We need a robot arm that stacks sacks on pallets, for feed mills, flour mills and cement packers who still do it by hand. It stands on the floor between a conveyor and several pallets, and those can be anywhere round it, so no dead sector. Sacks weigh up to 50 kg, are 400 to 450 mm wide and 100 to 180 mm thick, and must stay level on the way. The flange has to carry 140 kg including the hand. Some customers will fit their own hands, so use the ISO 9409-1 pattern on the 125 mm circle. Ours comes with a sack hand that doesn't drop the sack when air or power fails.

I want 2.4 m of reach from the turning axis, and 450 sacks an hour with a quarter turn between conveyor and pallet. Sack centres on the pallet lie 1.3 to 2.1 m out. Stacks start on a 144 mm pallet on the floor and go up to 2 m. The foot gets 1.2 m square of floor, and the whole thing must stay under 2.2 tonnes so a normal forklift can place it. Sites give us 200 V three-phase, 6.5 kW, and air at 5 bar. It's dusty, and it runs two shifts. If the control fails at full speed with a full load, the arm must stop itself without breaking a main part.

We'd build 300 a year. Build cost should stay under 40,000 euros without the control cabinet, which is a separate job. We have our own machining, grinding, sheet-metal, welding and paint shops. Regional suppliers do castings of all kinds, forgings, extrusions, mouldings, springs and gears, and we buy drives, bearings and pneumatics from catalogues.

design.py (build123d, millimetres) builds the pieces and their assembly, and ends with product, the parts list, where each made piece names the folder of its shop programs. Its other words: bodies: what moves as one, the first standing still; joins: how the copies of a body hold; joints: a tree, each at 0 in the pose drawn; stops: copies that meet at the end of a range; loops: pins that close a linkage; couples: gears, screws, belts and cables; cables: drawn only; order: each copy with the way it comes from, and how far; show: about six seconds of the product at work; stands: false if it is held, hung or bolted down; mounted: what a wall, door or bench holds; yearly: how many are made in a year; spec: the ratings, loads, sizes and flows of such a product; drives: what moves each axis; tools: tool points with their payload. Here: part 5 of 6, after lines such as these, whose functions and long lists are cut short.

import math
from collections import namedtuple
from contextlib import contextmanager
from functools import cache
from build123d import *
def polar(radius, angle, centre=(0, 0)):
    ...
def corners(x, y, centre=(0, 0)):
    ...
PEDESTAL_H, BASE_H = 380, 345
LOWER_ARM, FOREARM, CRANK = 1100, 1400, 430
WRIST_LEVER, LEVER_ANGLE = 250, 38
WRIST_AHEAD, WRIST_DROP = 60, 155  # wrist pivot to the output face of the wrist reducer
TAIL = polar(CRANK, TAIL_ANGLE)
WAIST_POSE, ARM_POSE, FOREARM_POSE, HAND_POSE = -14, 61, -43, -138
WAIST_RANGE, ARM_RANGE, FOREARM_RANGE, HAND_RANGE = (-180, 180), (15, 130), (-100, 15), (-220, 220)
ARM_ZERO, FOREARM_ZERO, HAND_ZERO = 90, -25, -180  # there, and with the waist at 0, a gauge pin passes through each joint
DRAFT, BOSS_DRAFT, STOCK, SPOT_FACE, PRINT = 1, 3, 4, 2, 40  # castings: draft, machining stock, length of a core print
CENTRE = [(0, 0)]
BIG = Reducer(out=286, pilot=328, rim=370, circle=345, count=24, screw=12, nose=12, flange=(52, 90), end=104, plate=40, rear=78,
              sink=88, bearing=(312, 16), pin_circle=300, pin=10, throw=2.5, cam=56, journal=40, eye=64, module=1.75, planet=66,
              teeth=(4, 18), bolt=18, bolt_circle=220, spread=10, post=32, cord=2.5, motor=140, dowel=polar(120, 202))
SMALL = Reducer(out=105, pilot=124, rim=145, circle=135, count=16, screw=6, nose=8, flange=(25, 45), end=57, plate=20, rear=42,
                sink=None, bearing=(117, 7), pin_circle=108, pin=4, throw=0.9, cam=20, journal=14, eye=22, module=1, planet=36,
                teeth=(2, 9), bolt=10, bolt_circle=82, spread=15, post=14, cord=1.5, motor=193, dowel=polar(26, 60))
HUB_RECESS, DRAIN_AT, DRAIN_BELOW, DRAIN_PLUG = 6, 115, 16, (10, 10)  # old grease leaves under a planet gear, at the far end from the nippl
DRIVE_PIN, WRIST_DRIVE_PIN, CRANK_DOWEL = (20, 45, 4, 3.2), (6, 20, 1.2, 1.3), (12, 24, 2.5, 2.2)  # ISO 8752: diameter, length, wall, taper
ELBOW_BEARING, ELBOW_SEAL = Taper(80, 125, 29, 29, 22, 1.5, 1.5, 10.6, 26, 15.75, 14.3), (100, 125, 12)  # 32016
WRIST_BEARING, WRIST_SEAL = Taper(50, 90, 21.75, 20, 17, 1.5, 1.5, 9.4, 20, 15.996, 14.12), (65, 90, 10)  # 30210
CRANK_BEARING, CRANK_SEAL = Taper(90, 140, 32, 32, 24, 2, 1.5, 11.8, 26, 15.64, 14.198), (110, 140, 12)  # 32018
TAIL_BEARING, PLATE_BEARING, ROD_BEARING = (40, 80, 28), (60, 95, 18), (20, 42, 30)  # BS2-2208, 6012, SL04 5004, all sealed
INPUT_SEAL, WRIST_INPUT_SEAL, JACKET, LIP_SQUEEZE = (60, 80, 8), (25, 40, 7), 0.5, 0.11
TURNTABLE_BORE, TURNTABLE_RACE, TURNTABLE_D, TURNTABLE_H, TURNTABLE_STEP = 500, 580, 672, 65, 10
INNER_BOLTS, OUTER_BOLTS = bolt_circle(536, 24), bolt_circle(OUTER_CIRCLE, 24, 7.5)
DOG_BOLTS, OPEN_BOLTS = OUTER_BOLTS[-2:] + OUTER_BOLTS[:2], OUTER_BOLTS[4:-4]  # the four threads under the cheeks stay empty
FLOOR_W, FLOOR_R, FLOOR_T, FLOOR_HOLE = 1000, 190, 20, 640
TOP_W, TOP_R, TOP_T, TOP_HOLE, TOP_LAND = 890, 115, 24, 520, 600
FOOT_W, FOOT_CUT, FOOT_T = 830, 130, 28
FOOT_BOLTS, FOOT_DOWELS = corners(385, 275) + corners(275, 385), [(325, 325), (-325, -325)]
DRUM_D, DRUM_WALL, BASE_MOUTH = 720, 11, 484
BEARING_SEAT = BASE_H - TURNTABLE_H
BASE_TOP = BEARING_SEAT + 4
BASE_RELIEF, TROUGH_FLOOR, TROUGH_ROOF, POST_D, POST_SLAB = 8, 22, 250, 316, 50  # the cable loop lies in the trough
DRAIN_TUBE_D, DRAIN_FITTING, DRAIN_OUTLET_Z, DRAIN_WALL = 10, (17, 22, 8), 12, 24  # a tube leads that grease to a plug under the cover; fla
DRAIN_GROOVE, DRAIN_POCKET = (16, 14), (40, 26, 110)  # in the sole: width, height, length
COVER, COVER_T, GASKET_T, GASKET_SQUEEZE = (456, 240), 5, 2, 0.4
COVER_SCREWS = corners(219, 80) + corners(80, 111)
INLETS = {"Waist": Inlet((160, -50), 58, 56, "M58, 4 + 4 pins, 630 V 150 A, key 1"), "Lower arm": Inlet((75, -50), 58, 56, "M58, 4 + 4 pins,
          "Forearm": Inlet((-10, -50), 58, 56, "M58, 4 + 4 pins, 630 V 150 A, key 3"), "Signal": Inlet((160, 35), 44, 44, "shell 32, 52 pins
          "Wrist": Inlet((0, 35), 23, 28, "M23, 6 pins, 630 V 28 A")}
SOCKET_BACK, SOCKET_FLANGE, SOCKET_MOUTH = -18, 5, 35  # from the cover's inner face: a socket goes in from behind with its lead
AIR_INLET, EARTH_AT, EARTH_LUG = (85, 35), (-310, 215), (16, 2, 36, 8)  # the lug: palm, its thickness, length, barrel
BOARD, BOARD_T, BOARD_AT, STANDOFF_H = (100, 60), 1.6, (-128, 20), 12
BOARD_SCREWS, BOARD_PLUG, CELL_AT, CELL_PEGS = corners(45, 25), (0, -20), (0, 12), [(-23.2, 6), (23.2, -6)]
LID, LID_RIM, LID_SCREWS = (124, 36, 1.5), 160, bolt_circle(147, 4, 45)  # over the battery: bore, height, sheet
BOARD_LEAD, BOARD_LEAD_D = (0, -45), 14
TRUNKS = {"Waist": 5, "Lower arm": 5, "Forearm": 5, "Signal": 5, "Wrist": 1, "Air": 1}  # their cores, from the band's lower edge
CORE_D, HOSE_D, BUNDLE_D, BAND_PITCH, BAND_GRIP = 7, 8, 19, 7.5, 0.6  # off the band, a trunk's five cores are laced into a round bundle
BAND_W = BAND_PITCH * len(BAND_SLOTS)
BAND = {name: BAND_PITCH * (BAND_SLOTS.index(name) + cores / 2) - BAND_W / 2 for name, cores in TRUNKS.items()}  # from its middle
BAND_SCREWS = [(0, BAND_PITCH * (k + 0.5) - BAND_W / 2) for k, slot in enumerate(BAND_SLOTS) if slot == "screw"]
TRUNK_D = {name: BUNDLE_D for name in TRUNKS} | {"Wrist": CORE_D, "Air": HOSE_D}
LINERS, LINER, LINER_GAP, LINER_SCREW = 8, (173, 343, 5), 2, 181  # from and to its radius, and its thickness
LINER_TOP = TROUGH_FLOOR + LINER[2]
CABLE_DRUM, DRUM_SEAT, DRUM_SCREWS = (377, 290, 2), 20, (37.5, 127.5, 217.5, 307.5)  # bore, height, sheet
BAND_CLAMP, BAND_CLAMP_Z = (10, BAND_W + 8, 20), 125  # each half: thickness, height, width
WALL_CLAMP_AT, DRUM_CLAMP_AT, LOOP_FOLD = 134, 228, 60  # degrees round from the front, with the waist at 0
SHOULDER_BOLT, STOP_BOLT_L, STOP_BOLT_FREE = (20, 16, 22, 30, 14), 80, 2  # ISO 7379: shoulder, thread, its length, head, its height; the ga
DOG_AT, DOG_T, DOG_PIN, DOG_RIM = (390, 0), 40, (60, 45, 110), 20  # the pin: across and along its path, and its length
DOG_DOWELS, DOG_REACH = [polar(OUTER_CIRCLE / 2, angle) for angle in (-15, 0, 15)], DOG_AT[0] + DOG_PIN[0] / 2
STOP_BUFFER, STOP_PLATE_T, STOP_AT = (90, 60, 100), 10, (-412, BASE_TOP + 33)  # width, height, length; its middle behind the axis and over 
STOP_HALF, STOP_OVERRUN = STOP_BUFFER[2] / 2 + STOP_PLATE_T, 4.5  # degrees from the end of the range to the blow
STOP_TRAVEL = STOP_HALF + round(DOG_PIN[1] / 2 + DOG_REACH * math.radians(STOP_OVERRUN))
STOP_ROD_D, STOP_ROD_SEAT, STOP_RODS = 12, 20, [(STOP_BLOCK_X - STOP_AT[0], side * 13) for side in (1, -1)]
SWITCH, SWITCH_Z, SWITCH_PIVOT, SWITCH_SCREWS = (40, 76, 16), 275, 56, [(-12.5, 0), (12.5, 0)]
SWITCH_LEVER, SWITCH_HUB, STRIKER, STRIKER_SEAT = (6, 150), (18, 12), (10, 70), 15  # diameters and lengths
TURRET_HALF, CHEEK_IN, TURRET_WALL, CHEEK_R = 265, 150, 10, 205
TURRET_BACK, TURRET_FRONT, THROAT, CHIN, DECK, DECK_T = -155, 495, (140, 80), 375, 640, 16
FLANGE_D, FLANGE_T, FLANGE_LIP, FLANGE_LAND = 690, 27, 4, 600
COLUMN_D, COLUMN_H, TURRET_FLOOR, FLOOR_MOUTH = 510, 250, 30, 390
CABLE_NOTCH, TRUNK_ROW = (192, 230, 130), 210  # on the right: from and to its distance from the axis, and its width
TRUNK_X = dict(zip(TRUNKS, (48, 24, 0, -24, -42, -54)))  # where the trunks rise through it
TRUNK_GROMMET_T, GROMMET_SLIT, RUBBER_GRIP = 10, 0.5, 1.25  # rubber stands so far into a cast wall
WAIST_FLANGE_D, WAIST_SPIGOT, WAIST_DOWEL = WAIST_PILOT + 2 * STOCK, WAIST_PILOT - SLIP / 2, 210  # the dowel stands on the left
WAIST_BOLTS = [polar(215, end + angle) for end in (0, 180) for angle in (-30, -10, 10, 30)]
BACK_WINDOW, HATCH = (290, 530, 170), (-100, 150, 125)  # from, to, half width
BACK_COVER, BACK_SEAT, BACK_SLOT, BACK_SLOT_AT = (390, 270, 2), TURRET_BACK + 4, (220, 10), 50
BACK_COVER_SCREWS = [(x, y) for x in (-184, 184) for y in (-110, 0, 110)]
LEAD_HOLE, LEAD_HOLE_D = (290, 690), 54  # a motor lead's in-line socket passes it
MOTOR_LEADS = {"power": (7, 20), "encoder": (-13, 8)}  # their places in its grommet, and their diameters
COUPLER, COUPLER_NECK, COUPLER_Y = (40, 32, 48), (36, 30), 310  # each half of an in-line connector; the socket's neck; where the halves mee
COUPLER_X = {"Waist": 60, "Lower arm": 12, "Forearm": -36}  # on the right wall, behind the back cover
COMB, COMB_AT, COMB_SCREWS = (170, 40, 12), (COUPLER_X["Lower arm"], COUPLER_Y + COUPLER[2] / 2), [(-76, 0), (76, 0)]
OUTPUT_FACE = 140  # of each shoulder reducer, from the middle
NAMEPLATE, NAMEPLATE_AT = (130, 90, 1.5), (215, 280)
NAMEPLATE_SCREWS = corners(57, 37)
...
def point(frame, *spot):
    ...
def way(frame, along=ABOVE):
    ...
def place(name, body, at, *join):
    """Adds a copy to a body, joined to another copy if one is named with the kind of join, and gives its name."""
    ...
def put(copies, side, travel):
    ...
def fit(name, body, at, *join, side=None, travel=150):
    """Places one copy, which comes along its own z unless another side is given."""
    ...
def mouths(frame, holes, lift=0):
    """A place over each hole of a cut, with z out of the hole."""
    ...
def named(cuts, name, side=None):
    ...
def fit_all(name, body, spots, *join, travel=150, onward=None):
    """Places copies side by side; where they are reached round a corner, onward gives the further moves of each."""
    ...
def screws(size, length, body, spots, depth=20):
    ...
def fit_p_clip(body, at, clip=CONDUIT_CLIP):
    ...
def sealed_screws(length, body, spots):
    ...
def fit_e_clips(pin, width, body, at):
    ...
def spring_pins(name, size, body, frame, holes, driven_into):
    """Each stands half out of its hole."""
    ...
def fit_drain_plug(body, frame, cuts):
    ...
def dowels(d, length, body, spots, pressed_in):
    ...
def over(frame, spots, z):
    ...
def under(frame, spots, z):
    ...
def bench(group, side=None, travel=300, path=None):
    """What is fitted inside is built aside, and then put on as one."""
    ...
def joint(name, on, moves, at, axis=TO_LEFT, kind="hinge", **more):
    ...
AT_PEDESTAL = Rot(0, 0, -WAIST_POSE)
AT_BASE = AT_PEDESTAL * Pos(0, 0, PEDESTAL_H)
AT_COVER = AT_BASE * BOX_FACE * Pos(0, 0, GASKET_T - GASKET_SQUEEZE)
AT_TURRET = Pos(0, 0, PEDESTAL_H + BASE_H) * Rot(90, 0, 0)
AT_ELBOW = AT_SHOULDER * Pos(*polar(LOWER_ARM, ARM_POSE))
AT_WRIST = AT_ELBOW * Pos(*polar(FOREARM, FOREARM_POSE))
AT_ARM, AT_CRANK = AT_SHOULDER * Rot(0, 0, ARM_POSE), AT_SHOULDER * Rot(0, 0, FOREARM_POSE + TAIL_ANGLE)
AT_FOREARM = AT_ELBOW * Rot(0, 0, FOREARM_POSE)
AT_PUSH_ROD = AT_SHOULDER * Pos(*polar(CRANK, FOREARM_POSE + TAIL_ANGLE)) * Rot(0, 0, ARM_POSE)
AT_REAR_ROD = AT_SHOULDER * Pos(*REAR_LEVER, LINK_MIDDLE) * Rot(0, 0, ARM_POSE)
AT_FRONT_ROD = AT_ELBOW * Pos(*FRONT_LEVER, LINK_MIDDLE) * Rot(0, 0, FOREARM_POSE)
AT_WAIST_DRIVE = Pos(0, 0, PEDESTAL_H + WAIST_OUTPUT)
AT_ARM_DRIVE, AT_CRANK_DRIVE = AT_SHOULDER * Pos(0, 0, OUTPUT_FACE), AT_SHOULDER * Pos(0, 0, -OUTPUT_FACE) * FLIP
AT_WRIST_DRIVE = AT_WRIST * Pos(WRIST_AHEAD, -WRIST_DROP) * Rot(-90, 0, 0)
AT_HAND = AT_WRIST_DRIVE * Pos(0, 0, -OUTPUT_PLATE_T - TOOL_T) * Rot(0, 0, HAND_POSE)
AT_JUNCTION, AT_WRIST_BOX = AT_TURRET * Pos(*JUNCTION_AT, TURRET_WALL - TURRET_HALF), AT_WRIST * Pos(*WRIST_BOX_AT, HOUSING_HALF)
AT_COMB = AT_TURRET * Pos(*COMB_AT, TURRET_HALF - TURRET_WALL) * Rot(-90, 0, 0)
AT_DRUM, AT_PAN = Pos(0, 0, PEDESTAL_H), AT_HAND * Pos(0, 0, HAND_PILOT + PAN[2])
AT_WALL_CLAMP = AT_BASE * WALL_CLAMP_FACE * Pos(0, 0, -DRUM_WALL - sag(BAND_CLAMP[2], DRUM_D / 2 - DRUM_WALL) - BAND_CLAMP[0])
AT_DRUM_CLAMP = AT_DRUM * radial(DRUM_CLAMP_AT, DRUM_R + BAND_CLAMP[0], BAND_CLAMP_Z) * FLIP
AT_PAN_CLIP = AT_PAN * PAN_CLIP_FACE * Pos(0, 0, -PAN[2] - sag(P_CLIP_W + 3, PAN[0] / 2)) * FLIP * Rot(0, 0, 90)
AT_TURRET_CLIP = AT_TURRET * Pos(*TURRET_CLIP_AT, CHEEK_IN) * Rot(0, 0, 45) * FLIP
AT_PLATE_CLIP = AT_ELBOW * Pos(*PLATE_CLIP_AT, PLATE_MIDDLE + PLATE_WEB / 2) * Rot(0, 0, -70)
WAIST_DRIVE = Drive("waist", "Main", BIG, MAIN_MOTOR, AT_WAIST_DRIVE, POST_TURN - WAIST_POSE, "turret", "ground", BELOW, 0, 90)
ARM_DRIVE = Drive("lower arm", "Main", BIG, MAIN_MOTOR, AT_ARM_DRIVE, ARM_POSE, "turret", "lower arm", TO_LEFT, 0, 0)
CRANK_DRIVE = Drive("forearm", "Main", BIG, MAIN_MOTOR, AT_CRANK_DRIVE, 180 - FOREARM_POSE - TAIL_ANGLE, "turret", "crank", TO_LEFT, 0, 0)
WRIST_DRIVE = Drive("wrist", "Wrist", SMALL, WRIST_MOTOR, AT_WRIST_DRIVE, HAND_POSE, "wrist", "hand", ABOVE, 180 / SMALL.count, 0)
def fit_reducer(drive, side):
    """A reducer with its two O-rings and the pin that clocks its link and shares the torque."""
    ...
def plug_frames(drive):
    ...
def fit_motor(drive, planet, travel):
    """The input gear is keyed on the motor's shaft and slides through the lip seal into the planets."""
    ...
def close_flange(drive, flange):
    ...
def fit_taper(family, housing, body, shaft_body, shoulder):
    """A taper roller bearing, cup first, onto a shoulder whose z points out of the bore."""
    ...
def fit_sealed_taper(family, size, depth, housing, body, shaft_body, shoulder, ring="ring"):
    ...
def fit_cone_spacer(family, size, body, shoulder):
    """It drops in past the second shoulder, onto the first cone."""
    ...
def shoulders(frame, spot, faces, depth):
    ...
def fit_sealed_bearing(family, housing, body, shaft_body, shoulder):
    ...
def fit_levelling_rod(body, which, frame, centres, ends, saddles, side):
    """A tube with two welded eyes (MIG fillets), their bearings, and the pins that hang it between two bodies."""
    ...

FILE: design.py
REAR_SADDLES = [AT_REAR_ROD * Pos(x, 0) * Rot(0, 90, roll) for x, roll in ((400, 0), (660, 90))]  # behind the rod, then on its right
FRONT_SADDLES = [AT_FRONT_ROD * Pos(x, 0) * Rot(0, 90, 0) for x in (320, FOREARM / 2, FOREARM - 320)]
DRAIN_FITTING_PLACES = [*mouths(AT_BASE, named(BASE_CUTS, "grease way"), 1), mouths(AT_BASE * BOX_FACE, DRAIN_OUTLET, -DRAIN_WALL - 1)[0] * FLIP]


def build_base():
    floor = fit("Floor plate", "ground", AT_PEDESTAL)
    walls = [fit("Pedestal wall", "ground", AT_PEDESTAL * Pos(0, 0, FLOOR_T) * Rot(0, 0, angle), floor, "weld", travel=400) for angle in (0, 180)]
    top = fit("Top plate", "ground", AT_BASE * Pos(0, 0, -TOP_T), walls[0], "weld")
    JOINS.extend([[top, walls[1], "weld"], [*walls, "weld"]])  # MIG
    dowels(16, 40, "ground", over(AT_BASE, FOOT_DOWELS[:1], -15.5), top)
    fit("Diamond pin", "ground", AT_BASE * Pos(*FOOT_DOWELS[1], -15.5) * Rot(0, 0, 45), top, "press")
    with bench("base", ABOVE):
        fit("Base", "ground", AT_BASE)
        for at in DRAIN_FITTING_PLACES:
            fit_all("Drain fitting", "ground", [at], travel=20, onward=lambda spot: [[0, 0, -200]])
    screws(20, 50, "ground", over(AT_BASE, FOOT_BOLTS, FOOT_T - SPOT_FACE))
    fit_drain_plug("ground", AT_BASE * BOX_FACE, [DRAIN_OUTLET])
    for angle in sorted((360 * (k + 0.5) / LINERS - 180 for k in range(LINERS)), key=abs):  # each goes in at the box, and is pushed round
        liner = place("Trough liner", "ground", AT_BASE * Pos(0, 0, TROUGH_FLOOR) * Rot(0, 0, angle))
        BENCHES[-1].append({"put": [liner], "turn": {"at": [0, 0, 0], "axis": ABOVE, "angle": math.copysign(180 - 180 / LINERS, angle) - angle},
                            "path": [[0, 0, 50], way(AT_BASE, (-60, -math.copysign(100, angle), 0)), way(AT_BASE, (-450, 0, 0))]})
    screws(5, 16, "ground", mouths(AT_BASE, named(BASE_CUTS, "liner screws"), LINER[2]), BASE_H)
    for turn_over in (-90, 90):
        BENCHES[-1].append({"put": [place("Band clamp", "ground", AT_WALL_CLAMP * Rot(0, turn_over, 0))], "path": [way(AT_WALL_CLAMP, (0, 0, -125)), [0, 0, BASE_H]]})
    screws(5, 40, "ground", mouths(AT_BASE * WALL_CLAMP_FACE, WALL_CLAMP_HOLES))
    fit_all("Nut M5", "ground", under(AT_WALL_CLAMP, BAND_SCREWS, -BAND_CLAMP[0]), travel=110, onward=lambda spot: [[0, 0, BASE_H]])
    fit("Earth lug", "ground", AT_BASE * Pos(*EARTH_AT, BASE_TOP) * Rot(0, 0, -90))
    screws(8, 16, "ground", over(AT_BASE, [EARTH_AT], BASE_TOP + EARTH_LUG[1]))


def build_stop():
    at = AT_BASE * Pos(STOP_AT[0], 0, STOP_AT[1]) * Rot(90, 0, 0)
    pivot = AT_BASE * SWITCH_FACE * Pos(0, SWITCH_PIVOT)
    put([place("Overtravel switch", "ground", AT_BASE * SWITCH_FACE), place("Switch lever", "switch lever", pivot)], way(pivot), 60)
    screws(5, 25, "ground", mouths(AT_BASE * SWITCH_FACE, SWITCH_THREADS, SWITCH[2]))
    joint("switch lever", "ground", "switch lever", pivot * Pos(0, 0, SWITCH[2] / 2), way(pivot), range=[-75, 75])
    with bench("waist stop", ABOVE):
        buffer = fit("Stop buffer", "stop buffer", at)
        for z, side in ((-STOP_HALF, BELOW), (STOP_HALF - STOP_PLATE_T, ABOVE)):
            fit("Stop plate", "stop buffer", at * Pos(0, 0, z), buffer, "glue", side=way(at, side))
        fit_all("Stop rod", "ground", over(at, STOP_RODS, 0), travel=300)
        for block_at in STOP_BLOCK_PLACES:
            fit("Stop block", "ground", AT_BASE * block_at, side=way(AT_BASE * block_at, (0, 1, 0)))
    fit_all("Stop bolt", "ground", mouths(AT_BASE, named(BASE_CUTS, "stop bolts"), STOP_BOLT_FREE))
    joint("stop buffer", "ground", "stop buffer", at * Pos(*STOP_RODS[0]), way(at, BELOW), "slide", range=[-STOP_TRAVEL, STOP_TRAVEL])


def build_cover():
    fit("Cover gasket", "ground", AT_BASE * BOX_FACE)
    with bench("base cover", way(AT_COVER)):
        cover, board_at = fit("Base cover", "ground", AT_COVER), AT_COVER * Pos(*BOARD_AT)
        put([place("Standoff", "ground", at, cover, "press") for at in over(board_at, BOARD_SCREWS, 0)], way(AT_COVER, BELOW), 30)
        fit("Lead grommet", "ground", board_at * Pos(*BOARD_LEAD, COVER_T), cover, "press")
        fit("Battery board", "ground", board_at * Pos(0, 0, STANDOFF_H))
        screws(3, 8, "ground", over(board_at, BOARD_SCREWS, STANDOFF_H + BOARD_T))
        fit("Lid gasket", "ground", board_at * Pos(0, 0, COVER_T))
        lid_seat = COVER_T + GASKET_T - GASKET_SQUEEZE
        fit("Battery lid", "ground", board_at * Pos(0, 0, lid_seat + LID[1]) * FLIP, side=way(AT_COVER))
        screws(4, 10, "ground", over(board_at, LID_SCREWS, lid_seat + LID[2]))
        for name, inlet in INLETS.items():
            fit(name + " panel socket", "ground", AT_COVER * Pos(*inlet.at), side=way(AT_COVER, BELOW))
        screws(4, 10, "ground", over(AT_COVER, SOCKET_SCREWS, COVER_T))
        fit("Air union", "ground", AT_COVER * Pos(*AIR_INLET, COVER_T))
        fit("Union nut", "ground", AT_COVER * Pos(*AIR_INLET) * FLIP)
    screws(6, 16, "ground", over(AT_COVER, COVER_SCREWS, COVER_T))
    for name, inlet in INLETS.items():
        fit(name + " supply plug", "ground", AT_COVER * Pos(*inlet.at, SOCKET_MOUTH))


def build_waist():
    joint("waist", "ground", "turret", Pos(0, 0, PEDESTAL_H + BASE_H - TURNTABLE_H / 2), ABOVE, range=[limit - WAIST_POSE for limit in WAIST_RANGE])
    planet = fit_reducer(WAIST_DRIVE, ABOVE)
    screws(BIG.bolt, 120, "ground", mouths(AT_BASE, named(BASE_CUTS, "reducer bolts"), BIG.sink))
    with bench("waist flange", ABOVE, 400):
        flange = fit("Waist flange", "turret", AT_WAIST_DRIVE)
        close_flange(WAIST_DRIVE, flange)
        fit("Diamond pin", "turret", AT_WAIST_DRIVE * Pos(0, WAIST_DOWEL, BIG.motor - 15.5) * Rot(0, 0, 90), flange, "press")
        fit("Trunk grommet", "turret", AT_WAIST_DRIVE * Pos(0, 0, BIG.motor - TRUNK_GROMMET_T), flange, "press")
        with bench("cable drum", BELOW):
            shell = fit("Cable drum", "turret", AT_DRUM)
            fit_all("Clinch stud", "turret", over(AT_DRUM_CLAMP, BAND_SCREWS, BAND_CLAMP[0] + CABLE_DRUM[2]), shell, "press", travel=60)
            for turn_over in (-90, 90):
                fit("Band clamp", "turret", AT_DRUM_CLAMP * Rot(0, turn_over, 0), side=way(AT_DRUM_CLAMP, BELOW))
            fit_all("Nut M5", "turret", under(AT_DRUM_CLAMP, BAND_SCREWS, -BAND_CLAMP[0]), travel=30)
        for angle, z, _ in DRUM_HOLES[:len(DRUM_SCREWS)]:
            screws(6, 12, "turret", [AT_DRUM * radial(angle, DRUM_R, z)])
    screws(BIG.screw, 80, "turret", over(AT_WAIST_DRIVE, CASE_BOLTS, BIG.motor))
    ring_at, flange_top = Pos(0, 0, PEDESTAL_H + BEARING_SEAT), Pos(0, 0, PEDESTAL_H + BASE_H + FLANGE_T)
    put([place("Turntable inner ring", "ground", AT_BASE * Pos(0, 0, BEARING_SEAT)), place("Turntable outer ring", "turret", ring_at)], ABOVE, 200)
    screws(12, 65, "ground", over(AT_BASE, INNER_BOLTS, BASE_H - TURNTABLE_STEP - 13))
    fit_all("Grease nipple", "turret", mouths(ring_at, TURNTABLE_PORT))
    with bench("turret", ABOVE):
        turret = fit("Turret", "turret", AT_TURRET)
        with bench("junction box", path=[way(AT_JUNCTION, (0, 0, 220)), [40, 0, 0], [0, 0, 900]]):
            fit("Junction box", "turret", AT_JUNCTION)
            for name, plug in zip(TRUNK_PLUGS, ("Signal plug", "Wrist power plug")):
                fit(plug, "turret", AT_JUNCTION * JUNCTION_GLANDS[name][0], travel=30)
        screws(5, 20, "turret", under(AT_TURRET, around(JUNCTION_SCREWS, JUNCTION_AT), -TURRET_HALF))
        with bench("motor lead sockets", path=[way(AT_COMB, (0, 220, 0)), [0, 0, 1000]]):
            fit("Socket comb", "turret", AT_COMB)
            for x in COUPLER_X.values():
                put([place(name, "turret", AT_COMB * Pos(x - COMB_AT[0], 0, COUPLER_Y - COMB_AT[1])) for name in ("Lead socket", "Trunk plug")], TO_RIGHT, 60)
        screws(5, 20, "turret", over(AT_TURRET, around(COMB_SCREWS, COMB_AT), TURRET_HALF))
        with bench("stop dog", (1, 0, 0)):
            dog = fit("Stop dog", "turret", flange_top)
            fit("Dog pin", "turret", flange_top * Pos(*DOG_AT, DOG_T - 4), dog, "weld")  # MIG, above and below
            dowels(*STRIKER, "turret", mouths(flange_top, named(STOP_DOG_CUTS, "striker"), 0.5 - STRIKER_SEAT), dog)
        put([place("Drive pin", "turret", at, turret, "press") for at in over(flange_top, DOG_DOWELS, DRIVE_PIN[1] / 2)], BELOW, 100)
    screws(12, 50, "turret", over(flange_top, OPEN_BOLTS, 0))
    screws(12, 90, "turret", over(flange_top, DOG_BOLTS, DOG_T), DECK)
    screws(16, 45, "turret", over(flange_top, WAIST_BOLTS, FLOOR_LAND - FLANGE_T), DECK)
    fit_all("Access plug", "turret", [flange_top * Pos(x, y, COLUMN_H - FLANGE_T - abs(y) * math.tan(math.radians(DRAFT))) for x, y in COLUMN_HOLES], turret, "press")
    fit_motor(WAIST_DRIVE, planet, 1300)
    back_at = AT_TURRET * Plane((BACK_SEAT, BACK_MIDDLE, 0), x_dir=(0, 0, 1), z_dir=(-1, 0, 0)).location
    fit("Back cover", "turret", back_at)
    screws(5, 12, "turret", over(back_at, BACK_COVER_SCREWS, BACK_COVER[2]))
    fit("Nameplate", "turret", AT_TURRET * Pos(*NAMEPLATE_AT, TURRET_HALF))
    screws(4, 10, "turret", over(AT_TURRET, around(NAMEPLATE_SCREWS, NAMEPLATE_AT), TURRET_HALF + NAMEPLATE[2]))
    for side in (1, -1):
        fit("Grommet", "turret", AT_TURRET * Pos(*LEAD_HOLE, side * TURRET_HALF) * Rot(90 - 90 * side, 0, 0), turret, "press")
    fit_p_clip("turret", AT_TURRET_CLIP)

def build_shoulder():
    joint("lower arm", "turret", "lower arm", AT_ARM_DRIVE * Pos(0, 0, BIG.plate), range=[ARM_POSE - limit for limit in ARM_RANGE[::-1]])
    joint("forearm", "turret", "crank", AT_CRANK_DRIVE * Pos(0, 0, BIG.plate), range=[FOREARM_POSE - limit for limit in FOREARM_RANGE[::-1]])
    block_at = AT_TURRET * Pos(BLOCK_AT[0], BLOCK_SEAT, BLOCK_AT[1])
    with bench("buffers", ABOVE, 600):
        fit("Buffer block", "turret", block_at)
        for side in ("+X", "-X"):
            fit_all("Buffer", "turret", mouths(block_at, tapped("buffers", side, WAYS[side][0] * BLOCK[0] / 2, BUFFER_SPOTS, *BUFFER_STUD)))
    screws(16, 110, "turret", mouths(block_at, BUFFER_BLOCK_CUTS[0], -BUFFER_BLOCK_CUTS[0].head[1]))
    planets = [fit_reducer(ARM_DRIVE, TO_RIGHT)]
    cap_seat = Pos(0, 0, -HUB_CAP[1] - 3)
    with bench("lower arm", path=[[0, DRIVE_PIN[1] / 2 + HUB_RECESS + 2, 0], [250, 0, 700]]):
        arm = fit("Lower arm", "lower arm", AT_ARM)
        fit("Sealing cap", "lower arm", AT_ARM_DRIVE * cap_seat, arm, "press")
        fit_all("Core plug", "lower arm", [AT_ARM * at for at in ARM_PLUG_PLACES], arm, "press")
        fit_drain_plug("lower arm", AT_ARM, LOWER_ARM_CUTS)
        for at in LINK_PAD_PLACES:
            fit("Link pad", "lower arm", AT_ARM * at, travel=60)
            screws(6, 16, "lower arm", mouths(AT_ARM * at, LINK_PAD_HOLES, -LINK_PAD_HOLES.head[1]), LINK_PAD[2])
        left, right = shoulders(AT_ARM, ELBOW[0], ELBOW_FACES, ELBOW_SEAT)
        fit_sealed_taper("Elbow", ELBOW_BEARING, ELBOW_SEAT, arm, "lower arm", "forearm", left)
        fit_cone_spacer("Elbow", ELBOW_BEARING, "forearm", right)
        fit_sealed_taper("Elbow", ELBOW_BEARING, ELBOW_SEAT, arm, "lower arm", "forearm", right, "collar")
    screws(BIG.bolt, 120, "lower arm", over(AT_ARM, output_bolts(BIG), OUTPUT_FACE + BIG.sink))
    pin_at = AT_CRANK * Pos(*CRANK_END, CARRIER_FACE - CRANK_PIN_SEAT)
    with bench("crank", path=[[-400, 0, 700]]):  # it hangs on the hoist until its reducer is in
        crank = fit("Crank", "crank", AT_CRANK)
        fit("Sealing cap", "crank", AT_CRANK_DRIVE * cap_seat, crank, "press")
        fit_drain_plug("crank", AT_CRANK, CRANK_CUTS)
        with bench("crank pin", TO_LEFT):
            pin = fit("Crank pin", "crank", pin_at)
            for side in ("-Z", "+Z"):
                spring_pins("Crank dowel", CRANK_DOWEL, "crank", pin_at, named(CRANK_PIN_CUTS, "dowels", side), pin)
        screws(12, 55, "crank", mouths(AT_CRANK, named(CRANK_CUTS, "pin screws")))
    planets.append(fit_reducer(CRANK_DRIVE, TO_LEFT))
    screws(BIG.bolt, 120, "crank", under(AT_CRANK, output_bolts(BIG), -OUTPUT_FACE - BIG.sink))
    for drive, planet in zip((ARM_DRIVE, CRANK_DRIVE), planets):
        flange = fit("Motor flange", "turret", drive.at)
        screws(BIG.screw, 110, "turret", over(drive.at, CASE_BOLTS, BIG.motor))
        close_flange(drive, flange)
        fit_motor(drive, planet, 250)
    fit("Crank shim", "crank", AT_CRANK * Pos(*CRANK_END, CRANK_SIDES[0]) * FLIP, travel=250)
    with bench("push rod", TO_LEFT):
        rod = fit("Push rod", "push rod", AT_PUSH_ROD)
        left, right = shoulders(AT_PUSH_ROD, (0, 0), ROD_BOSS_FACES, CRANK_SEAT)
        fit_sealed_taper("Crank", CRANK_BEARING, CRANK_SEAT, rod, "push rod", "crank", left)
        fit_cone_spacer("Crank", CRANK_BEARING, "crank", right)
        fit_sealed_taper("Crank", CRANK_BEARING, CRANK_SEAT, rod, "push rod", "crank", right)
        fit_sealed_bearing("Tail", rod, "push rod", "forearm", AT_PUSH_ROD * Pos(*ELBOW[0], ROD_MIDDLE - TAIL_BEARING[2] / 2))
        fit("Tail circlip", "push rod", AT_PUSH_ROD * Pos(*ELBOW[0], ROD_MIDDLE + TAIL_BEARING[2] / 2), rod, "snap", travel=30)
    joint("crank pin", "crank", "push rod", AT_PUSH_ROD * Pos(0, 0, sum(ROD_BOSS_FACES) / 2))
    fit("Crank shim", "crank", AT_CRANK * Pos(*CRANK_END, CARRIER_FACE), side=TO_LEFT)
    fit("Weight arm", "crank", AT_CRANK * Pos(0, 0, CARRIER_FACE), side=TO_LEFT)
    screws(12, 40, "crank", under(AT_CRANK, around(PIN_BOLTS, CRANK_END), CARRIER_FACE - CARRIER_T))
    fit("Counterweight", "crank", AT_CRANK * Pos(0, 0, CARRIER_FACE - CARRIER_T), side=TO_LEFT, travel=300)
    screws(20, 120, "crank", under(AT_CRANK, WEIGHT_BOLTS, CARRIER_FACE - CARRIER_T - WEIGHT_T))


def build_elbow():
    wrist_left, wrist_right = shoulders(AT_FOREARM, WRIST[0], WRIST_FACES, WRIST_SEAT)
    with bench("forearm", way(AT_ARM, (1, 0, 0))):
        forearm = fit("Forearm", "forearm", AT_FOREARM)
        fit_all("Core plug", "forearm", [AT_FOREARM * at for at in BEAM_PLUG_PLACES], forearm, "press")
        fit_sealed_taper("Wrist", WRIST_BEARING, WRIST_SEAT, forearm, "forearm", "wrist", wrist_right)
        fit_cone_spacer("Wrist", WRIST_BEARING, "wrist", wrist_left)
        fit_taper("Wrist", forearm, "forearm", "wrist", wrist_left)
    fit("Elbow shaft", "forearm", AT_FOREARM * Pos(0, 0, ROOT_FACES[0] - ELBOW_FLANGE[1]), side=TO_LEFT, travel=450)
    screws(10, 30, "forearm", under(AT_FOREARM, ELBOW_BOLTS, ROOT_FACES[0] - ELBOW_FLANGE[1]))
    joint("elbow", "lower arm", "forearm", AT_ELBOW * Pos(0, 0, ARM_MIDDLE))
    tail_at = AT_FOREARM * Pos(*TAIL)
    fit("Tail pin", "forearm", tail_at * Pos(0, 0, ROOT_FACES[1] + TAIL_HEAD[1]) * Rot(180, 0, 0), "Tail bearing inner ring-1", "press", side=TO_RIGHT)
    screws(6, 20, "forearm", over(tail_at, TAIL_SCREWS, ROOT_FACES[1] + TAIL_HEAD[1]))
    fit("Tail sleeve", "forearm", tail_at * Pos(0, 0, ROOT_FACES[0] + TAIL_SHOULDER) * FLIP)
    screws(12, 30, "forearm", under(tail_at, CENTRE, ROOT_FACES[0]))
    with bench("elbow plate", TO_RIGHT):
        triangle = fit("Elbow plate", "elbow plate", AT_ELBOW)
        inner, outer = shoulders(AT_ELBOW, (0, 0), PLATE_FACES, PLATE_SEAT)
        fit_sealed_bearing("Plate", triangle, "elbow plate", "forearm", inner)
        fit("Plate spacer", "forearm", inner * FLIP)
        fit_sealed_bearing("Plate", triangle, "elbow plate", "forearm", outer)
    fit("Elbow nut", "forearm", AT_ELBOW * Pos(0, 0, ELBOW_NUT_SEAT))
    fit("Elbow cap", "elbow plate", AT_ELBOW * Pos(0, 0, PLATE_FACES[1] - CAP_SPIGOT))
    screws(5, 16, "elbow plate", over(AT_ELBOW, ELBOW_CAP_SCREWS, PLATE_FACES[1] + CAP_T))
    fit_p_clip("elbow plate", AT_PLATE_CLIP)
    joint("elbow plate", "forearm", "elbow plate", AT_ELBOW * Pos(0, 0, sum(PLATE_FACES) / 2))
    fit_levelling_rod("rear rod", "Rear", AT_REAR_ROD, LOWER_ARM, (("turret", "Anchor pin"), ("elbow plate", "Link pin")), REAR_SADDLES, way(AT_REAR_ROD, (0, 1, 0)))
    joint("rear rod", "turret", "rear rod", AT_REAR_ROD)


def build_wrist():
    joint("wrist pitch", "forearm", "wrist", AT_WRIST * Pos(0, 0, ROD_MIDDLE))
    joint("wrist", "wrist", "hand", AT_WRIST_DRIVE * Pos(0, 0, SMALL.plate), ABOVE, range=[limit + HAND_ZERO - HAND_POSE for limit in HAND_RANGE])
    with bench("wrist", TO_RIGHT):
        housing = fit("Wrist housing", "wrist", AT_WRIST)
        shaft = fit("Wrist shaft", "wrist", AT_WRIST * Pos(0, 0, WRIST_SHAFT_END), travel=350)
        screws(8, 30, "wrist", over(AT_WRIST, WRIST_BOLTS, WRIST_FLANGE_TOP))
        fit_all("Wrist dowel", "wrist", over(AT_WRIST, WRIST_DOWELS, WRIST_FLANGE_TOP), housing, "press", travel=2 * WRIST_DOWEL[1])
        planet = fit_reducer(WRIST_DRIVE, BELOW)
        screws(SMALL.screw, 35, "wrist", mouths(AT_WRIST, named(WRIST_HOUSING_CUTS, "reducer screws"), SMALL.flange[1] - SMALL.flange[0]))
        fit("Wrist input seal", "wrist", AT_WRIST_DRIVE * Pos(0, 0, WRIST_DROP + WRIST_SEAL_SEAT + WRIST_INPUT_SEAL[2]) * FLIP, housing, "press", side=ABOVE)
        fit_motor(WRIST_DRIVE, planet, 250)
        fit_all("Grease nipple", "wrist", mouths(AT_WRIST, WRIST_HOUSING_HOLES[0]))
        fit("Motor hood", "wrist", AT_WRIST * Pos(0, HOUSING_Y[1]), side=ABOVE)
        screws(5, 12, "wrist", mouths(AT_WRIST, named(WRIST_HOUSING_CUTS, "hood screws"), HOOD_T))
        fit("Wrist box", "wrist", AT_WRIST_BOX)
        screws(5, 16, "wrist", mouths(AT_WRIST_BOX, WRIST_BOX_HOLES, -WRIST_BOX_HOLES.head[1]))
        output_at = AT_HAND * Pos(0, 0, TOOL_T)
        with bench("output plate", BELOW):
            output = fit("Output plate", "hand", output_at)
            spring_pins("Wrist drive pin", WRIST_DRIVE_PIN, "hand", output_at, named(OUTPUT_PLATE_HOLES, "flange pin"), output)
            fit_all("Wrist drain plug", "hand", mouths(output_at * WRIST_DRAIN_TURN, named(WRIST_DRAIN_HOLES, "drain port"), -1), travel=30)
        sealed_screws(25, "hand", mouths(output_at, OUTPUT_PLATE_CUTS[0], -OUTPUT_PLATE_CUTS[0].head[1]))
        flange = fit("Tool flange", "hand", AT_HAND, side=BELOW)
        screws(10, 25, "hand", mouths(AT_HAND, TOOL_FLANGE_CUTS[0], -TOOL_FLANGE_CUTS[0].head[1]))
        dowels(10, 20, "hand", under(AT_HAND, TOOL_DOWEL, 11), flange)
    fit("Wrist nut", "wrist", AT_WRIST * Pos(0, 0, WRIST_NUT_SEAT) * FLIP)
    cap_at = AT_FOREARM * Pos(*WRIST[0], WRIST_FACES[0] + CAP_SPIGOT) * FLIP
    fit("Wrist cap", "forearm", cap_at)
    screws(5, 16, "forearm", mouths(cap_at, WRIST_CAP_CUTS[0]))
    lever = fit("Wrist lever", "wrist", AT_WRIST * Pos(0, 0, LEVER_SIDES[0]) * Rot(0, 0, LEVER_ANGLE))
    clamp_at = AT_WRIST * Pos(0, 0, CLAMP_SEAT)
    put([place("Clamp inner ring", "wrist", clamp_at, shaft, "clamp"), place("Clamp outer ring", "wrist", clamp_at, lever, "clamp"),
         place("Clamp rear cone", "wrist", clamp_at), place("Clamp front cone", "wrist", clamp_at * Pos(0, 0, CLAMP[2]) * Rot(180, 0, 0))], TO_RIGHT, 100)
    fit_levelling_rod("front rod", "Front", AT_FRONT_ROD, FOREARM, (("elbow plate", "Link pin"), ("wrist", "Link pin")), FRONT_SADDLES, way(AT_FRONT_ROD, (0, 1, 0)))
    joint("front rod", "elbow plate", "front rod", AT_FRONT_ROD)
    screws(8, 22, "wrist", over(AT_WRIST, CLAMP_SCREWS, CLAMP_SEAT + CLAMP[2]))  # 34.5 N m, with the flange set level
    fit("Clamp cover", "wrist", AT_WRIST * Pos(0, 0, LEVER_SIDES[1]))
    screws(5, 20, "wrist", over(AT_WRIST, CLAMP_COVER_SCREWS, LEVER_SIDES[1] + CLAMP_COVER_H - 6))


def across(frame, spot, y):
    """The place of a plate that stands across the hand."""
    return frame * Pos(spot[0], y, spot[1]) * Rot(90, 0, 0)


def fit_bushed(name, bush, frame, axis, y, thick):
    """A hanger or post with its bush, which slides onto the end of a shaft."""
    side = math.copysign(1, y)
    with bench(f"{name.lower()} {len(PLACES.get(name, [])) + 1}", way(frame, (0, side, 0))):
        piece = fit(name, "hand", across(frame, axis, y))
        fit(bush, "hand", frame * Pos(axis[0], y + side * thick / 2, axis[1]) * Rot(-90 * side, 0, 0), piece, "press")


def build_fork(letter, frame):
    """One half of the hand: hangers, a bank of tines and its cylinder."""
    fork, barrel, piston = f"fork {letter}", f"cylinder {letter}", f"piston {letter}"
    cylinder_at, bar_at = across(frame, CYLINDER_PIVOT, CYLINDER_Y), frame * Pos(TINE_X, 0, FORK_AXIS[1] + SWING_Z)
    with bench(fork, BELOW, 400):
        shaft = fit("Fork shaft", fork, across(frame, FORK_AXIS, FORK_SHAFT[1] / 2))
        lever_at = across(frame, FORK_AXIS, CYLINDER_Y)
        lever = fit("Fork lever", fork, lever_at, travel=350)
        for end in (Rot(0, 0, 0), Rot(180, 0, 0)):
            fit("Link bush", fork, lever_at * Pos(*LEVER_TIP) * end * Pos(0, 0, FORK_LEVER_T / 2 - LINK_BUSH[2]), lever, "press")
        fit_all("Arm pin", fork, mouths(lever_at, FORK_LEVER_CUTS[2], -1), shaft, "press")
        for side in (1, -1):
            fit_bushed("Hanger", "Fork bush", frame, FORK_AXIS, side * HANGER_Y, HANGER_T)
            arm_at = across(frame, FORK_AXIS, side * SWING_Y)
            fit("Swing arm", fork, arm_at, side=way(frame, (0, side, 0)))
            fit_all("Arm pin", fork, mouths(arm_at, SWING_ARM_HOLES[1], -1), shaft, "press")
        with bench(f"tines {letter}", BELOW):
            bar = fit("Tine bar", fork, bar_at)
            put([place("Tine", fork, bar_at * Pos(0, y), bar, "weld") for y in TINE_Y], BELOW, 60)  # TIG, on top only: the hole takes the bending
        screws(8, 40, fork, under(bar_at, corners(TINE_BAR_BOLTS[1], SWING_Y), -TINE_BAR[2]))
        fit("Sack guide", fork, bar_at * Pos(SACK_W / 2 - TINE_X, 0), side=way(frame, (-1, 0, 0)), travel=300)
        fit_all("Washer", fork, mouths(bar_at, TINE_BAR_CUTS[2], GUIDE[2]), travel=30)
        screws(8, 22, fork, mouths(bar_at, TINE_BAR_CUTS[2], GUIDE[2] + WASHER[2]))
    screws(8, 30, "hand", mouths(frame, BEARER_CUTS[1], -9))
    put([place("Cylinder body", barrel, cylinder_at), place("Cylinder rod", piston, cylinder_at)], ABOVE, 150)
    fit_e_clips(fit("Clevis pin", barrel, cylinder_at, side=way(cylinder_at, BELOW), travel=CLEVIS_W + 20), CLEVIS_W, barrel, cylinder_at)
    joint(fork + " swing", "hand", fork, across(frame, FORK_AXIS, HANGER_Y), way(cylinder_at))
    joint(barrel, "hand", barrel, cylinder_at, way(cylinder_at))
    joint(fork, barrel, piston, cylinder_at * Pos(CYLINDER_BODY[1], 0), way(cylinder_at, (-1, 0, 0)), "slide", range=[0, STROKE])


def build_toggle(letter, frame):
    toggle, lean = f"toggle {letter}", Rot(0, 0, -TOGGLE_LEAN)
    lever_at = across(frame, TOGGLE_AXIS, CYLINDER_Y) * lean
    with bench(toggle, ABOVE):
        shaft = fit("Toggle shaft", toggle, across(frame, TOGGLE_AXIS, length_of(TOGGLE_SHAFT) / 2) * lean)
        lever = fit("Toggle lever", toggle, lever_at, travel=250)
        fit("Link bush", toggle, lever_at * Pos(TOGGLE, 0, -TOGGLE_T / 2), lever, "press")
        fit_all("Lever pin", toggle, mouths(lever_at, TOGGLE_LEVER_CUTS[2], -1), shaft, "press")
        for side in (1, -1):
            fit_bushed("Toggle post", "Bush", frame, TOGGLE_AXIS, side * RAIL_Y, POST_T)
            fit("Toggle circlip", toggle, across(frame, TOGGLE_AXIS, side * TOGGLE_SPAN / 2) * Rot(0, 90 + 90 * side, 0), shaft, "snap", travel=20)
    joint(toggle, "hand", toggle, across(frame, TOGGLE_AXIS, RAIL_Y), way(lever_at))


def build_links(letter, frame):
    """Two links on two pressed pins join the knee to the fork's lever."""
    links, at = f"links {letter}", across(frame, KNEE, CYLINDER_Y) * Rot(0, 0, -TOGGLE_LEAN - PAST_CENTRE)
    pins_at, off = over(at, [(0, 0), (TOGGLE, 0)], 0), (LINKS_W - LINK_T) / 2
    with bench(links, way(at), 70):
        pins = fit_all("Toggle pin", links, pins_at, fit("Toggle link", links, at * Pos(0, 0, off)), "press")
    outer = fit("Toggle link", links, at * Pos(0, 0, -off), side=way(at, BELOW), travel=20)
    for pin, pin_at in zip(pins, pins_at):
        JOINS.append([outer, pin, "press"])
        fit_e_clips(pin, LINKS_W, links, pin_at)
    joint(links, f"toggle {letter}", links, at, way(at))


AT_PRESS = AT_HAND * Pos(0, 0, BRIDGE_ARCH[1])
AT_VALVES = AT_HAND * Pos(*VALVES_AT, BEARER_TOP + TRAY_T)
HALVES = {"A": AT_HAND, "B": AT_HAND * Rot(0, 0, 180)}


def build_hand():
    with bench("hand plate", BELOW):
        fit("Hand plate", "hand", AT_HAND)
        with bench("cable pan", ABOVE):
            pan = fit("Cable pan", "hand", AT_PAN)
            fit_all("Clinch stud", "hand", over(AT_PAN, PAN_STUDS, 0), pan, "press")
            fit_p_clip("hand", AT_PAN_CLIP, LEAD_CLIP)
            fit("Nut M5", "hand", AT_PAN * PAN_CLIP_FACE, travel=30)
        fit_all("Nut M5", "hand", under(AT_HAND, PAN_STUDS, RAIL_TOP), travel=30)
    screws(10, 25, "hand", mouths(AT_HAND, HAND_PLATE_CUTS[2], -11))
    with bench("hand", BELOW):
        fit("Bridge", "hand", AT_HAND)
        put([place("Press body", "hand", AT_PRESS), place("Press slide", "pad", AT_PRESS)], BELOW, 100)
        screws(6, 16, "hand", mouths(AT_HAND, named(BRIDGE_CUTS, "press screws")))
        for frame in HALVES.values():
            fit("Bearer", "hand", frame, side=BELOW)
            screws(6, 20, "hand", over(frame, [spot for spot in BRIDGE_BOLTS if spot[0] > 0], BEARER_TOP + BRIDGE[2]))
            fit("Cylinder lug", "hand", across(frame * Rot(0, 0, 180), CYLINDER_PIVOT, CYLINDER_Y), side=ABOVE)
            screws(6, 30, "hand", under(frame, LUG_SPOTS, BEARER_UNDER))
        for letter, frame in HALVES.items():
            build_fork(letter, frame)
        with bench("rails", ABOVE):
            rails_at = [AT_HAND * Pos(0, side * RAIL_Y, RAIL_TOP - RAIL[2] / 2) for side in (1, -1)]
            fit("Rail", "hand", rails_at[0])
            for letter, frame in HALVES.items():
                build_toggle(letter, frame)
            fit("Rail", "hand", rails_at[1], side=BELOW)
            screws(8, 90, "hand", [spot for at in rails_at for spot in under(at, POST_SPOTS, -RAIL[2] / 2)])
        screws(8, 90, "hand", [at for frame in HALVES.values() for at in mouths(frame, BEARER_CUTS[0], RAIL[2])])
        for letter, frame in HALVES.items():
            build_links(letter, frame)
        with bench("valves", ABOVE):
            fit("Valve tray", "hand", AT_HAND * Pos(0, 0, BEARER_TOP))
            fit("Valves", "hand", AT_VALVES)
            screws(5, 16, "hand", over(AT_VALVES, VALVE_BOLTS, 6))
            fit_all("Nut M5", "hand", under(AT_VALVES, VALVE_BOLTS, -TRAY_T), travel=30)
        screws(6, 16, "hand", over(AT_HAND, TRAY_BOLTS, BEARER_TOP + TRAY_T))
    screws(8, 90, "hand", under(AT_HAND, RAIL_SPOTS, BEARER_TOP), 400)
    with bench("pad", path=[[0, 0, -20], way(AT_HAND, (0, -600, 0))]):
        pad = fit("Press pad", "pad", AT_PRESS * Pos(0, 0, PRESS_UNDER))
        fit("Pad facing", "pad", AT_PRESS * Pos(0, 0, PRESS_UNDER - PAD[2]), pad, "glue", side=BELOW)
    screws(6, 12, "pad", under(AT_PRESS, PRESS_BOLTS, PRESS_UNDER - PAD[2]))
    fit("Hand plug", "wrist", AT_WRIST_BOX * WRIST_GLANDS["hand"][0], travel=20)
    fit("Hand plug", "hand", AT_VALVES * VALVE_MOUTH, travel=20)
    joint("pad", "hand", "pad", AT_PRESS * Pos(0, 0, -PRESS_BODY[2] / 2), BELOW, "slide", range=[0, PRESS_STROKE])


for stage in (build_base, build_stop, build_waist, build_cover, build_shoulder, build_elbow, build_wrist, build_hand):
    stage()


# ======== Harness

BLACK, HOSE, SUPPLY = "black rubber", "#3f7fd0 plastic", "#4b5a6e plastic"
CABLES = []


def station(body, frame, spot, heading):
    return [body, point(frame, *spot), way(frame, Vector(heading).normalized())]


def course(body, frame, radius, *spots):
    """Stations along straight runs through the spots, with a bend of that radius at each corner."""
    spots = [Vector(spot) for spot in spots]
    runs = [(b - a).normalized() for a, b in zip(spots, spots[1:])]
    stations = [(spots[0], runs[0])]
    for corner, before, after in zip(spots[1:], runs, runs[1:]):
        lead = radius * math.tan(math.radians(before.get_angle(after)) / 2)
        stations += [(corner - before * lead, before), (corner + after * lead, after)]
    return [station(body, frame, *s) for s in (*stations, (spots[-1], runs[-1]))]


def coil(body, frame, start, end):
    """Stations round a frame's z, from one (radius, angle, z) to another."""
    start, run = Vector(start), Vector(end) - Vector(start)
    steps, sense = math.ceil(abs(run.Y) / 45), math.copysign(90, run.Y)
    return [station(body, frame, (*polar(r, angle), z), polar(1, angle + sense)) for r, angle, z in (start + run * (k / steps) for k in range(steps + 1))]


def cable(d, finish, *stations):
    CABLES.append({"d": d, "finish": finish, "through": list(stations)})


def seen_from(frame, at):
    return (frame.inverse() * at).position

def at_junction(name):
    mouth, d = JUNCTION_GLANDS[name]
    return seen_from(AT_TURRET, AT_JUNCTION * mouth), d


def at_wrist_box(name):
    mouth, d = WRIST_GLANDS[name]
    return seen_from(AT_WRIST, AT_WRIST_BOX * mouth), d


def plug_ends(frame, drive):
    return {f"{drive.axis} {kind}": seen_from(frame, at * Pos(0, 0, d)) for kind, at, d in zip(("power", "encoder"), plug_frames(drive), drive.motor.socket)}


def trunk(name, *runs):
    """A trunk's cores. Along the runs of stations they lie by turns in a round bundle and side by side in the band."""
    count, d = TRUNKS[name], HOSE_D if name == "Air" else CORE_D
    for k, angle in enumerate((162, 234, 90, 306, 18)[:count]):
        places = polar((TRUNK_D[name] - d) / 2, angle), (BAND_PITCH * (k - (count - 1) / 2), 0)
        stations, across, before = [], Vector(ABOVE), Vector(runs[0][0][2])
        for n, run in enumerate(runs):
            for body, spot, heading in run:
                on, (u, v) = Vector(heading), places[n % 2]
                across = Vector(ABOVE) if n % 2 else across - (before + on) * (across.dot(on) / (1 + before.dot(on)))
                stations.append([body, list(Vector(spot) + across * u + on.cross(across) * v), heading])
                before = on
        cable(d, HOSE if name == "Air" else BLACK, *stations)


TRUNK_BEND, LEAD_BEND, CHEEK_MIDDLE = 55, 62, 185
LOOP_RADII = (DRUM_R + HOSE_D / 2, DRUM_D / 2 - DRUM_WALL - HOSE_D)  # of the band on the drum and at the wall: its fold has R 73, over 10 diameters of a core
SPARE_TURN = (-345, 100)  # each trunk lies once round this place in the box, so that the cover comes 200 off with its sockets
SPARE_LEVELS = dict(zip(TRUNKS, (74, 116, 156, 196, 229, 237)))  # at which they enter that turn


def in_box(name, start):
    entry = Vector(SPARE_TURN[0] + TRUNK_BEND, SPARE_TURN[1], SPARE_LEVELS[name])
    return [station("ground", AT_BASE, start, (1, 0)), *course("ground", AT_BASE, TRUNK_BEND, (start.X, start.Y, entry.Z), (entry.X, start.Y, entry.Z), entry)[1:-1],
            *coil("ground", AT_BASE * Pos(*SPARE_TURN), (TRUNK_BEND, 0, entry.Z), (TRUNK_BEND, 360, entry.Z - BUNDLE_D))[::2]]


def in_band(name):
    """Along the wall and back round the drum. The fold rolls with the waist, so that the length stays the same."""
    inner, outer = LOOP_RADII
    fold, roll, lying = LOOP_FOLD + WAIST_POSE * inner / (inner + outer), (outer - inner) / 2, LINER_TOP + BAND_W / 2 + BAND[name]
    return [*[station("ground", AT_WALL_CLAMP, (x, BAND[name]), (-1, 0)) for x in (BAND_CLAMP[2], -BAND_CLAMP[2] / 2)],
            *coil("ground", AT_BASE, (outer, WALL_CLAMP_AT - 20, lying), (outer, fold, lying)),
            station("ground", AT_BASE, (*polar(roll, fold - 90, polar(inner + roll, fold)), lying), polar(-1, fold)),
            station("ground", AT_BASE, (*polar(inner, fold), lying), polar(1, fold + 90)),
            station("turret", AT_DRUM, (*polar(inner, DRUM_CLAMP_AT - 70), lying), polar(1, DRUM_CLAMP_AT + 20)),
            *[station("turret", AT_DRUM_CLAMP, (side * BAND_CLAMP[2] / 2, BAND[name]), (-1, 0)) for side in (1, -1)]]


def in_turret(name):
    """Up through the grommet: a main motor's trunk to its in-line plug, the others behind the waist motor to the junction box."""
    x, z, held = TRUNK_X[name], TRUNK_ROW, BAND_CLAMP_Z + BAND[name]
    leaves = 270 + math.degrees(math.asin((x - TRUNK_BEND) / z))
    if name in COUPLER_X:
        way_on = [station("turret", AT_TURRET, spot, (0, 1)) for spot in ((x, TURRET_FLOOR, z), at_coupler(name, -1))]
    else:
        end, y = at_junction(name)[0] - (0, TRUNK_PLUGS.get(name, 0), 0), 195 + x
        way_on = course("turret", AT_TURRET, TRUNK_BEND, (x, 0, z), (x, y, z), (-115, y, 70), (-115, y, -70), (end.X, y, end.Z), end)
    return [station("turret", AT_DRUM, (*polar(z - 5, leaves), held), polar(1, leaves + 90)), station("turret", AT_DRUM, (x, -z, held + TRUNK_BEND), ABOVE), *way_on]


def at_coupler(name, end):
    return Vector(COUPLER_X[name], COUPLER_Y + end * COUPLER[2], TURRET_HALF - TURRET_WALL - COUPLER[1] / 2)


def to_shoulder_motor(drive, kind, height):
    """Corners from that height up the hollow cheek, through the grommet and by a drip loop to the plug."""
    plug, offset = plug_ends(AT_TURRET, drive)[f"{drive.axis} {kind}"], MOTOR_LEADS[kind][0]
    side, x, y = math.copysign(1, plug.Z), LEAD_HOLE[0] + offset, LEAD_HOLE[1]
    return [(x, height, side * CHEEK_MIDDLE), (x, y, side * CHEEK_MIDDLE), (x, y, side * (TURRET_HALF + 30)), (plug.X, y - 47 + 2 * offset, plug.Z), plug]


def wire_base():
    for name, d in TRUNK_D.items():
        spot, levels = (AIR_INLET, (COVER_T - 22, COVER_T + 20)) if name == "Air" else (INLETS[name].at, (SOCKET_BACK, SOCKET_MOUTH + INLETS[name].d))
        back, plug = (seen_from(AT_BASE, AT_COVER * Pos(*spot, level)) for level in levels)
        x, y, floor = -690 - spot[1] / 2, plug.Y + 60 + spot[1] / 3, d / 2 - PEDESTAL_H
        cable(d, SUPPLY, *course("ground", AT_BASE, 80, plug, (x, plug.Y, plug.Z), (x, y, floor), (-850, y + 20, floor)))
        trunk(name, in_box(name, back), in_band(name), in_turret(name))
    signals, (plug, hole) = Vector(*INLETS["Signal"].at, SOCKET_BACK), around([BOARD_PLUG, BOARD_LEAD], BOARD_AT)
    cable(4, BLACK, *course("ground", AT_COVER, 12, (*plug, STANDOFF_H + 4), (*plug, 36), (*hole, 36), (*hole, -32), (hole[0], 70, -32), signals + (-40, 35, -30),
                            signals + (0, 14, -30), signals + (0, 14, 0)))
    start, pocket = (seen_from(AT_COVER, AT_BASE * SWITCH_LEAD_PLACE * Pos(0, 0, -z)) for z in (0, 65))
    inside = pocket - (0, 38, 0)
    cable(6, BLACK, *course("ground", AT_COVER, 20, start, pocket, inside, (-150, inside.Y, -50), (-150, 10, -50), (signals.X - 60, 10, -50), signals + (0, -14, -32), signals + (0, -14, 0)))
    lug = Vector(*EARTH_AT, BASE_TOP) + (0, EARTH_LUG[2], EARTH_LUG[3] / 2)
    cable(6, "#8fae3a plastic", *course("ground", AT_BASE, 30, lug, lug + (0, 45, 0), (-500, 280, 60), (-560, 220, 3 - PEDESTAL_H), (-850, 200, 3 - PEDESTAL_H)))
    (upper, lower), mouth, lying = DRAIN_FITTING_PLACES, (0, 0, DRAIN_FITTING[1]), DRAIN_GROOVE[1] / 2
    cable(DRAIN_TUBE_D, "white plastic", station("ground", upper, mouth, ABOVE), station("ground", AT_BASE, (30 - DRAIN_AT, 0, lying + TRUNK_BEND), BELOW),
          *[station("ground", AT_BASE, (x, 0, lying), (-1, 0)) for x in (30 - DRAIN_AT - TRUNK_BEND, -DRUM_D / 2)], station("ground", lower, mouth, BELOW))


def wire_turret():
    plugs, (waist, arm, forearm) = plug_ends(AT_TURRET, WAIST_DRIVE), (at_coupler(name, 1) for name in COUPLER_X)
    ahead = plugs["waist power"] + (LEAD_BEND + 1, 0, 0)
    for spots in ([waist, (waist.X, 425, waist.Z), (ahead.X, 425, 0), ahead, plugs["waist power"]],
                     [arm, (arm.X, 470, arm.Z), *to_shoulder_motor(ARM_DRIVE, "power", 470)],
                     [forearm, (forearm.X, 500, forearm.Z), (LEAD_HOLE[0], 500, 120), *to_shoulder_motor(CRANK_DRIVE, "power", 500)]):
        cable(MOTOR_LEADS["power"][1], BLACK, *course("turret", AT_TURRET, LEAD_BEND, *spots))
    (start, d), plug = at_junction("waist encoder"), plugs["waist encoder"]
    cable(d, BLACK, *course("turret", AT_TURRET, 45, start, (plug.X + 50, start.Y, start.Z), plug + (50, 0, 0), plug))
    for drive, height in ((ARM_DRIVE, 580), (CRANK_DRIVE, 560)):
        (start, d), way_on = at_junction(drive.axis + " encoder"), to_shoulder_motor(drive, "encoder", height)
        cable(d, BLACK, *course("turret", AT_TURRET, 30, start, (start.X, height, start.Z), (HATCH[1] + 50, height, start.Z), *way_on))


def through_clip(body, at, clip=CONDUIT_CLIP):
    return station(body, at, (-clip.reach, 0, clip.height), (0, 1, 0))


def wire_arm():
    """The conduit is fast in its clips and saddles. Between them it stands in four free loops, each long enough for its joint's whole range."""
    (start, d), (end, _) = at_junction("conduit"), at_wrist_box("conduit")
    rear, front = ([[station(body, at, (0, conduit_off(rod_d), z * SADDLE[2] / 2), ABOVE) for z in (-1, 1)] for at in saddles]
                   for body, rod_d, saddles in (("rear rod", REAR_TUBE_D, REAR_SADDLES), ("front rod", FRONT_TUBE_D, FRONT_SADDLES)))
    before_clip, clip = (seen_from(AT_TURRET, AT_TURRET_CLIP * Pos(-CONDUIT_CLIP.reach, y, CONDUIT_CLIP.height)) for y in (-55, 0))
    cable(d, BLACK, *course("turret", AT_TURRET, 3 * d, start, (start.X, 500, start.Z), (before_clip.X, 590, 90), before_clip, clip),
          station("rear rod", AT_REAR_ROD, (115, 125), polar(1, -20)),
          *rear[0], station("rear rod", AT_REAR_ROD, (530, 25, 25), (1, -0.25, 0.25)), *rear[1],
          station("rear rod", AT_REAR_ROD, (LOWER_ARM - 180, 45, 85), (1, -0.1, 0.15)),
          through_clip("elbow plate", AT_PLATE_CLIP),
          station("elbow plate", AT_ELBOW, (150, 185, 205), polar(1, -10)),
          *sum(front, []),
          station("front rod", AT_FRONT_ROD, (FOREARM - 20, 130), (1, 0)),
          station("wrist", AT_WRIST, end, (-1, 0)))
    for name, plug in plug_ends(AT_WRIST, WRIST_DRIVE).items():
        start, d = at_wrist_box(name)
        cable(d, BLACK, *course("wrist", AT_WRIST, 3 * d, start, (start.X, plug.Y + 10, start.Z), (plug.X, plug.Y, start.Z), plug))


def wire_hand():
    """The hand's lead lies in the pan as a flat spiral, which closes round the flange at one end of the wrist's range and opens to the rim at the other."""
    start, plug = at_wrist_box("hand")[0] - (0, HAND_PLUG_D, 0), seen_from(AT_HAND, AT_VALVES * VALVE_MOUTH * Pos(0, 0, HAND_PLUG_D))
    level, lying, over_rim = AT_PAN * Rot(0, 0, -HAND_POSE), HAND_LEAD_D / 2, HAND_PILOT + PAN[1] + 11
    cable(HAND_LEAD_D, BLACK, station("wrist", AT_WRIST, start, (0, -1)), station("wrist", AT_WRIST, start - (0, 32, 0), (0, -1)),
          *coil("wrist", level, (91, -38, lying), (121, 540, lying)), *coil("hand", level, (127, 630, lying), (168, 4 * 360 + HAND_POSE + PAN_CLIP_AT - 45, lying)),
          through_clip("hand", AT_PAN_CLIP, LEAD_CLIP), *course("hand", AT_HAND, 50, (174, 25, over_rim), (174, plug.Y, over_rim), (174, plug.Y, plug.Z), plug))
    port_y, end_face, under_pan = CYLINDER_Y + CYLINDER_W / 2 + 7, VALVES[0] / 2 - 3, RAIL_TOP + 12
    for side in (1, -1):
        rear, front = (Vector(side * (CYLINDER_PIVOT[0] + x), side * port_y, CYLINDER_PIVOT[1]) for x in CYLINDER_PORTS)
        reed = Vector(-side * 110, side * CYLINDER_Y, CYLINDER_PIVOT[1] + CYLINDER_W / 2)
        for d, finish, y, first in ((6, HOSE, 205, [rear + (0, 0, 8)]), (4, BLACK, 220, [reed]), (6, HOSE, 235, [front + (side * 8, 0, 0), front + (side * 48, 0, 0)])):
            x = first[-1].X
            cable(d, finish, *course("hand", AT_HAND, 3 * d, *first, (x, first[-1].Y, under_pan), (x, y, under_pan), (math.copysign(end_face, x), y, under_pan)))
    for x, z, d, finish in ((-20, -105, 6, HOSE), (0, -150, 4, BLACK), (20, -185, 6, HOSE)):
        cable(d, finish, *course("hand", AT_HAND, 18, (x, VALVES_AT[1] - VALVES[1] / 2, plug.Z), (x, TRAY_Y[0] - 7, plug.Z), (x, TRAY_Y[0] - 7, z), (x, PRESS_BODY[1] / 2, z)))


for stage in (wire_base, wire_turret, wire_arm, wire_hand):
    stage()


def copies(name, piece):
    return [at * piece for at in PLACES[name]]


if __name__ == "__main__":
    assembly = Compound(children=[
        *copies("Floor plate", make_floor_plate()),  # Floor plate
        *copies("Pedestal wall", make_pedestal_wall()),  # Pedestal wall
        *copies("Top plate", make_top_plate()),  # Top plate
        *copies("Base", make_base()),  # Base
        *copies("Trough liner", make_trough_liner()),  # Trough liner
        *copies("Band clamp", make_band_clamp()),  # Band clamp
        *copies("Stop plate", make_stop_plate()),  # Stop plate
        *copies("Stop rod", make_stop_rod()),  # Stop rod
        *copies("Stop block", make_stop_block()),  # Stop block
        *copies("Waist flange", make_waist_flange()),  # Waist flange
        *copies("Trunk grommet", make_trunk_grommet()),  # Trunk grommet
        *copies("Cable drum", make_cable_drum()),  # Cable drum
        *copies("Turret", make_turret()),  # Turret
        *copies("Socket comb", make_socket_comb()),  # Socket comb
        *copies("Stop dog", make_stop_dog()),  # Stop dog
        *copies("Dog pin", make_dog_pin()),  # Dog pin
        *copies("Input gear", make_input_gear()),  # Input gear
        *copies("Back cover", make_back_cover()),  # Back cover
        *copies("Nameplate", make_nameplate()),  # Nameplate
        *copies("Cover gasket", make_cover_gasket()),  # Cover gasket
        *copies("Base cover", make_base_cover()),  # Base cover
        *copies("Battery board", make_battery_board()),  # Battery board
        *copies("Lid gasket", make_lid_gasket()),  # Lid gasket
        *copies("Battery lid", make_battery_lid()),  # Battery lid
        *copies("Buffer block", make_buffer_block()),  # Buffer block
        *copies("Lower arm", make_lower_arm()),  # Lower arm
        *copies("Elbow ring", make_elbow_ring()),  # Elbow ring
        *copies("Elbow spacer", make_elbow_spacer()),  # Elbow spacer
        *copies("Elbow collar", make_elbow_collar()),  # Elbow collar
        *copies("Crank", make_crank()),  # Crank
        *copies("Crank pin", make_crank_pin()),  # Crank pin
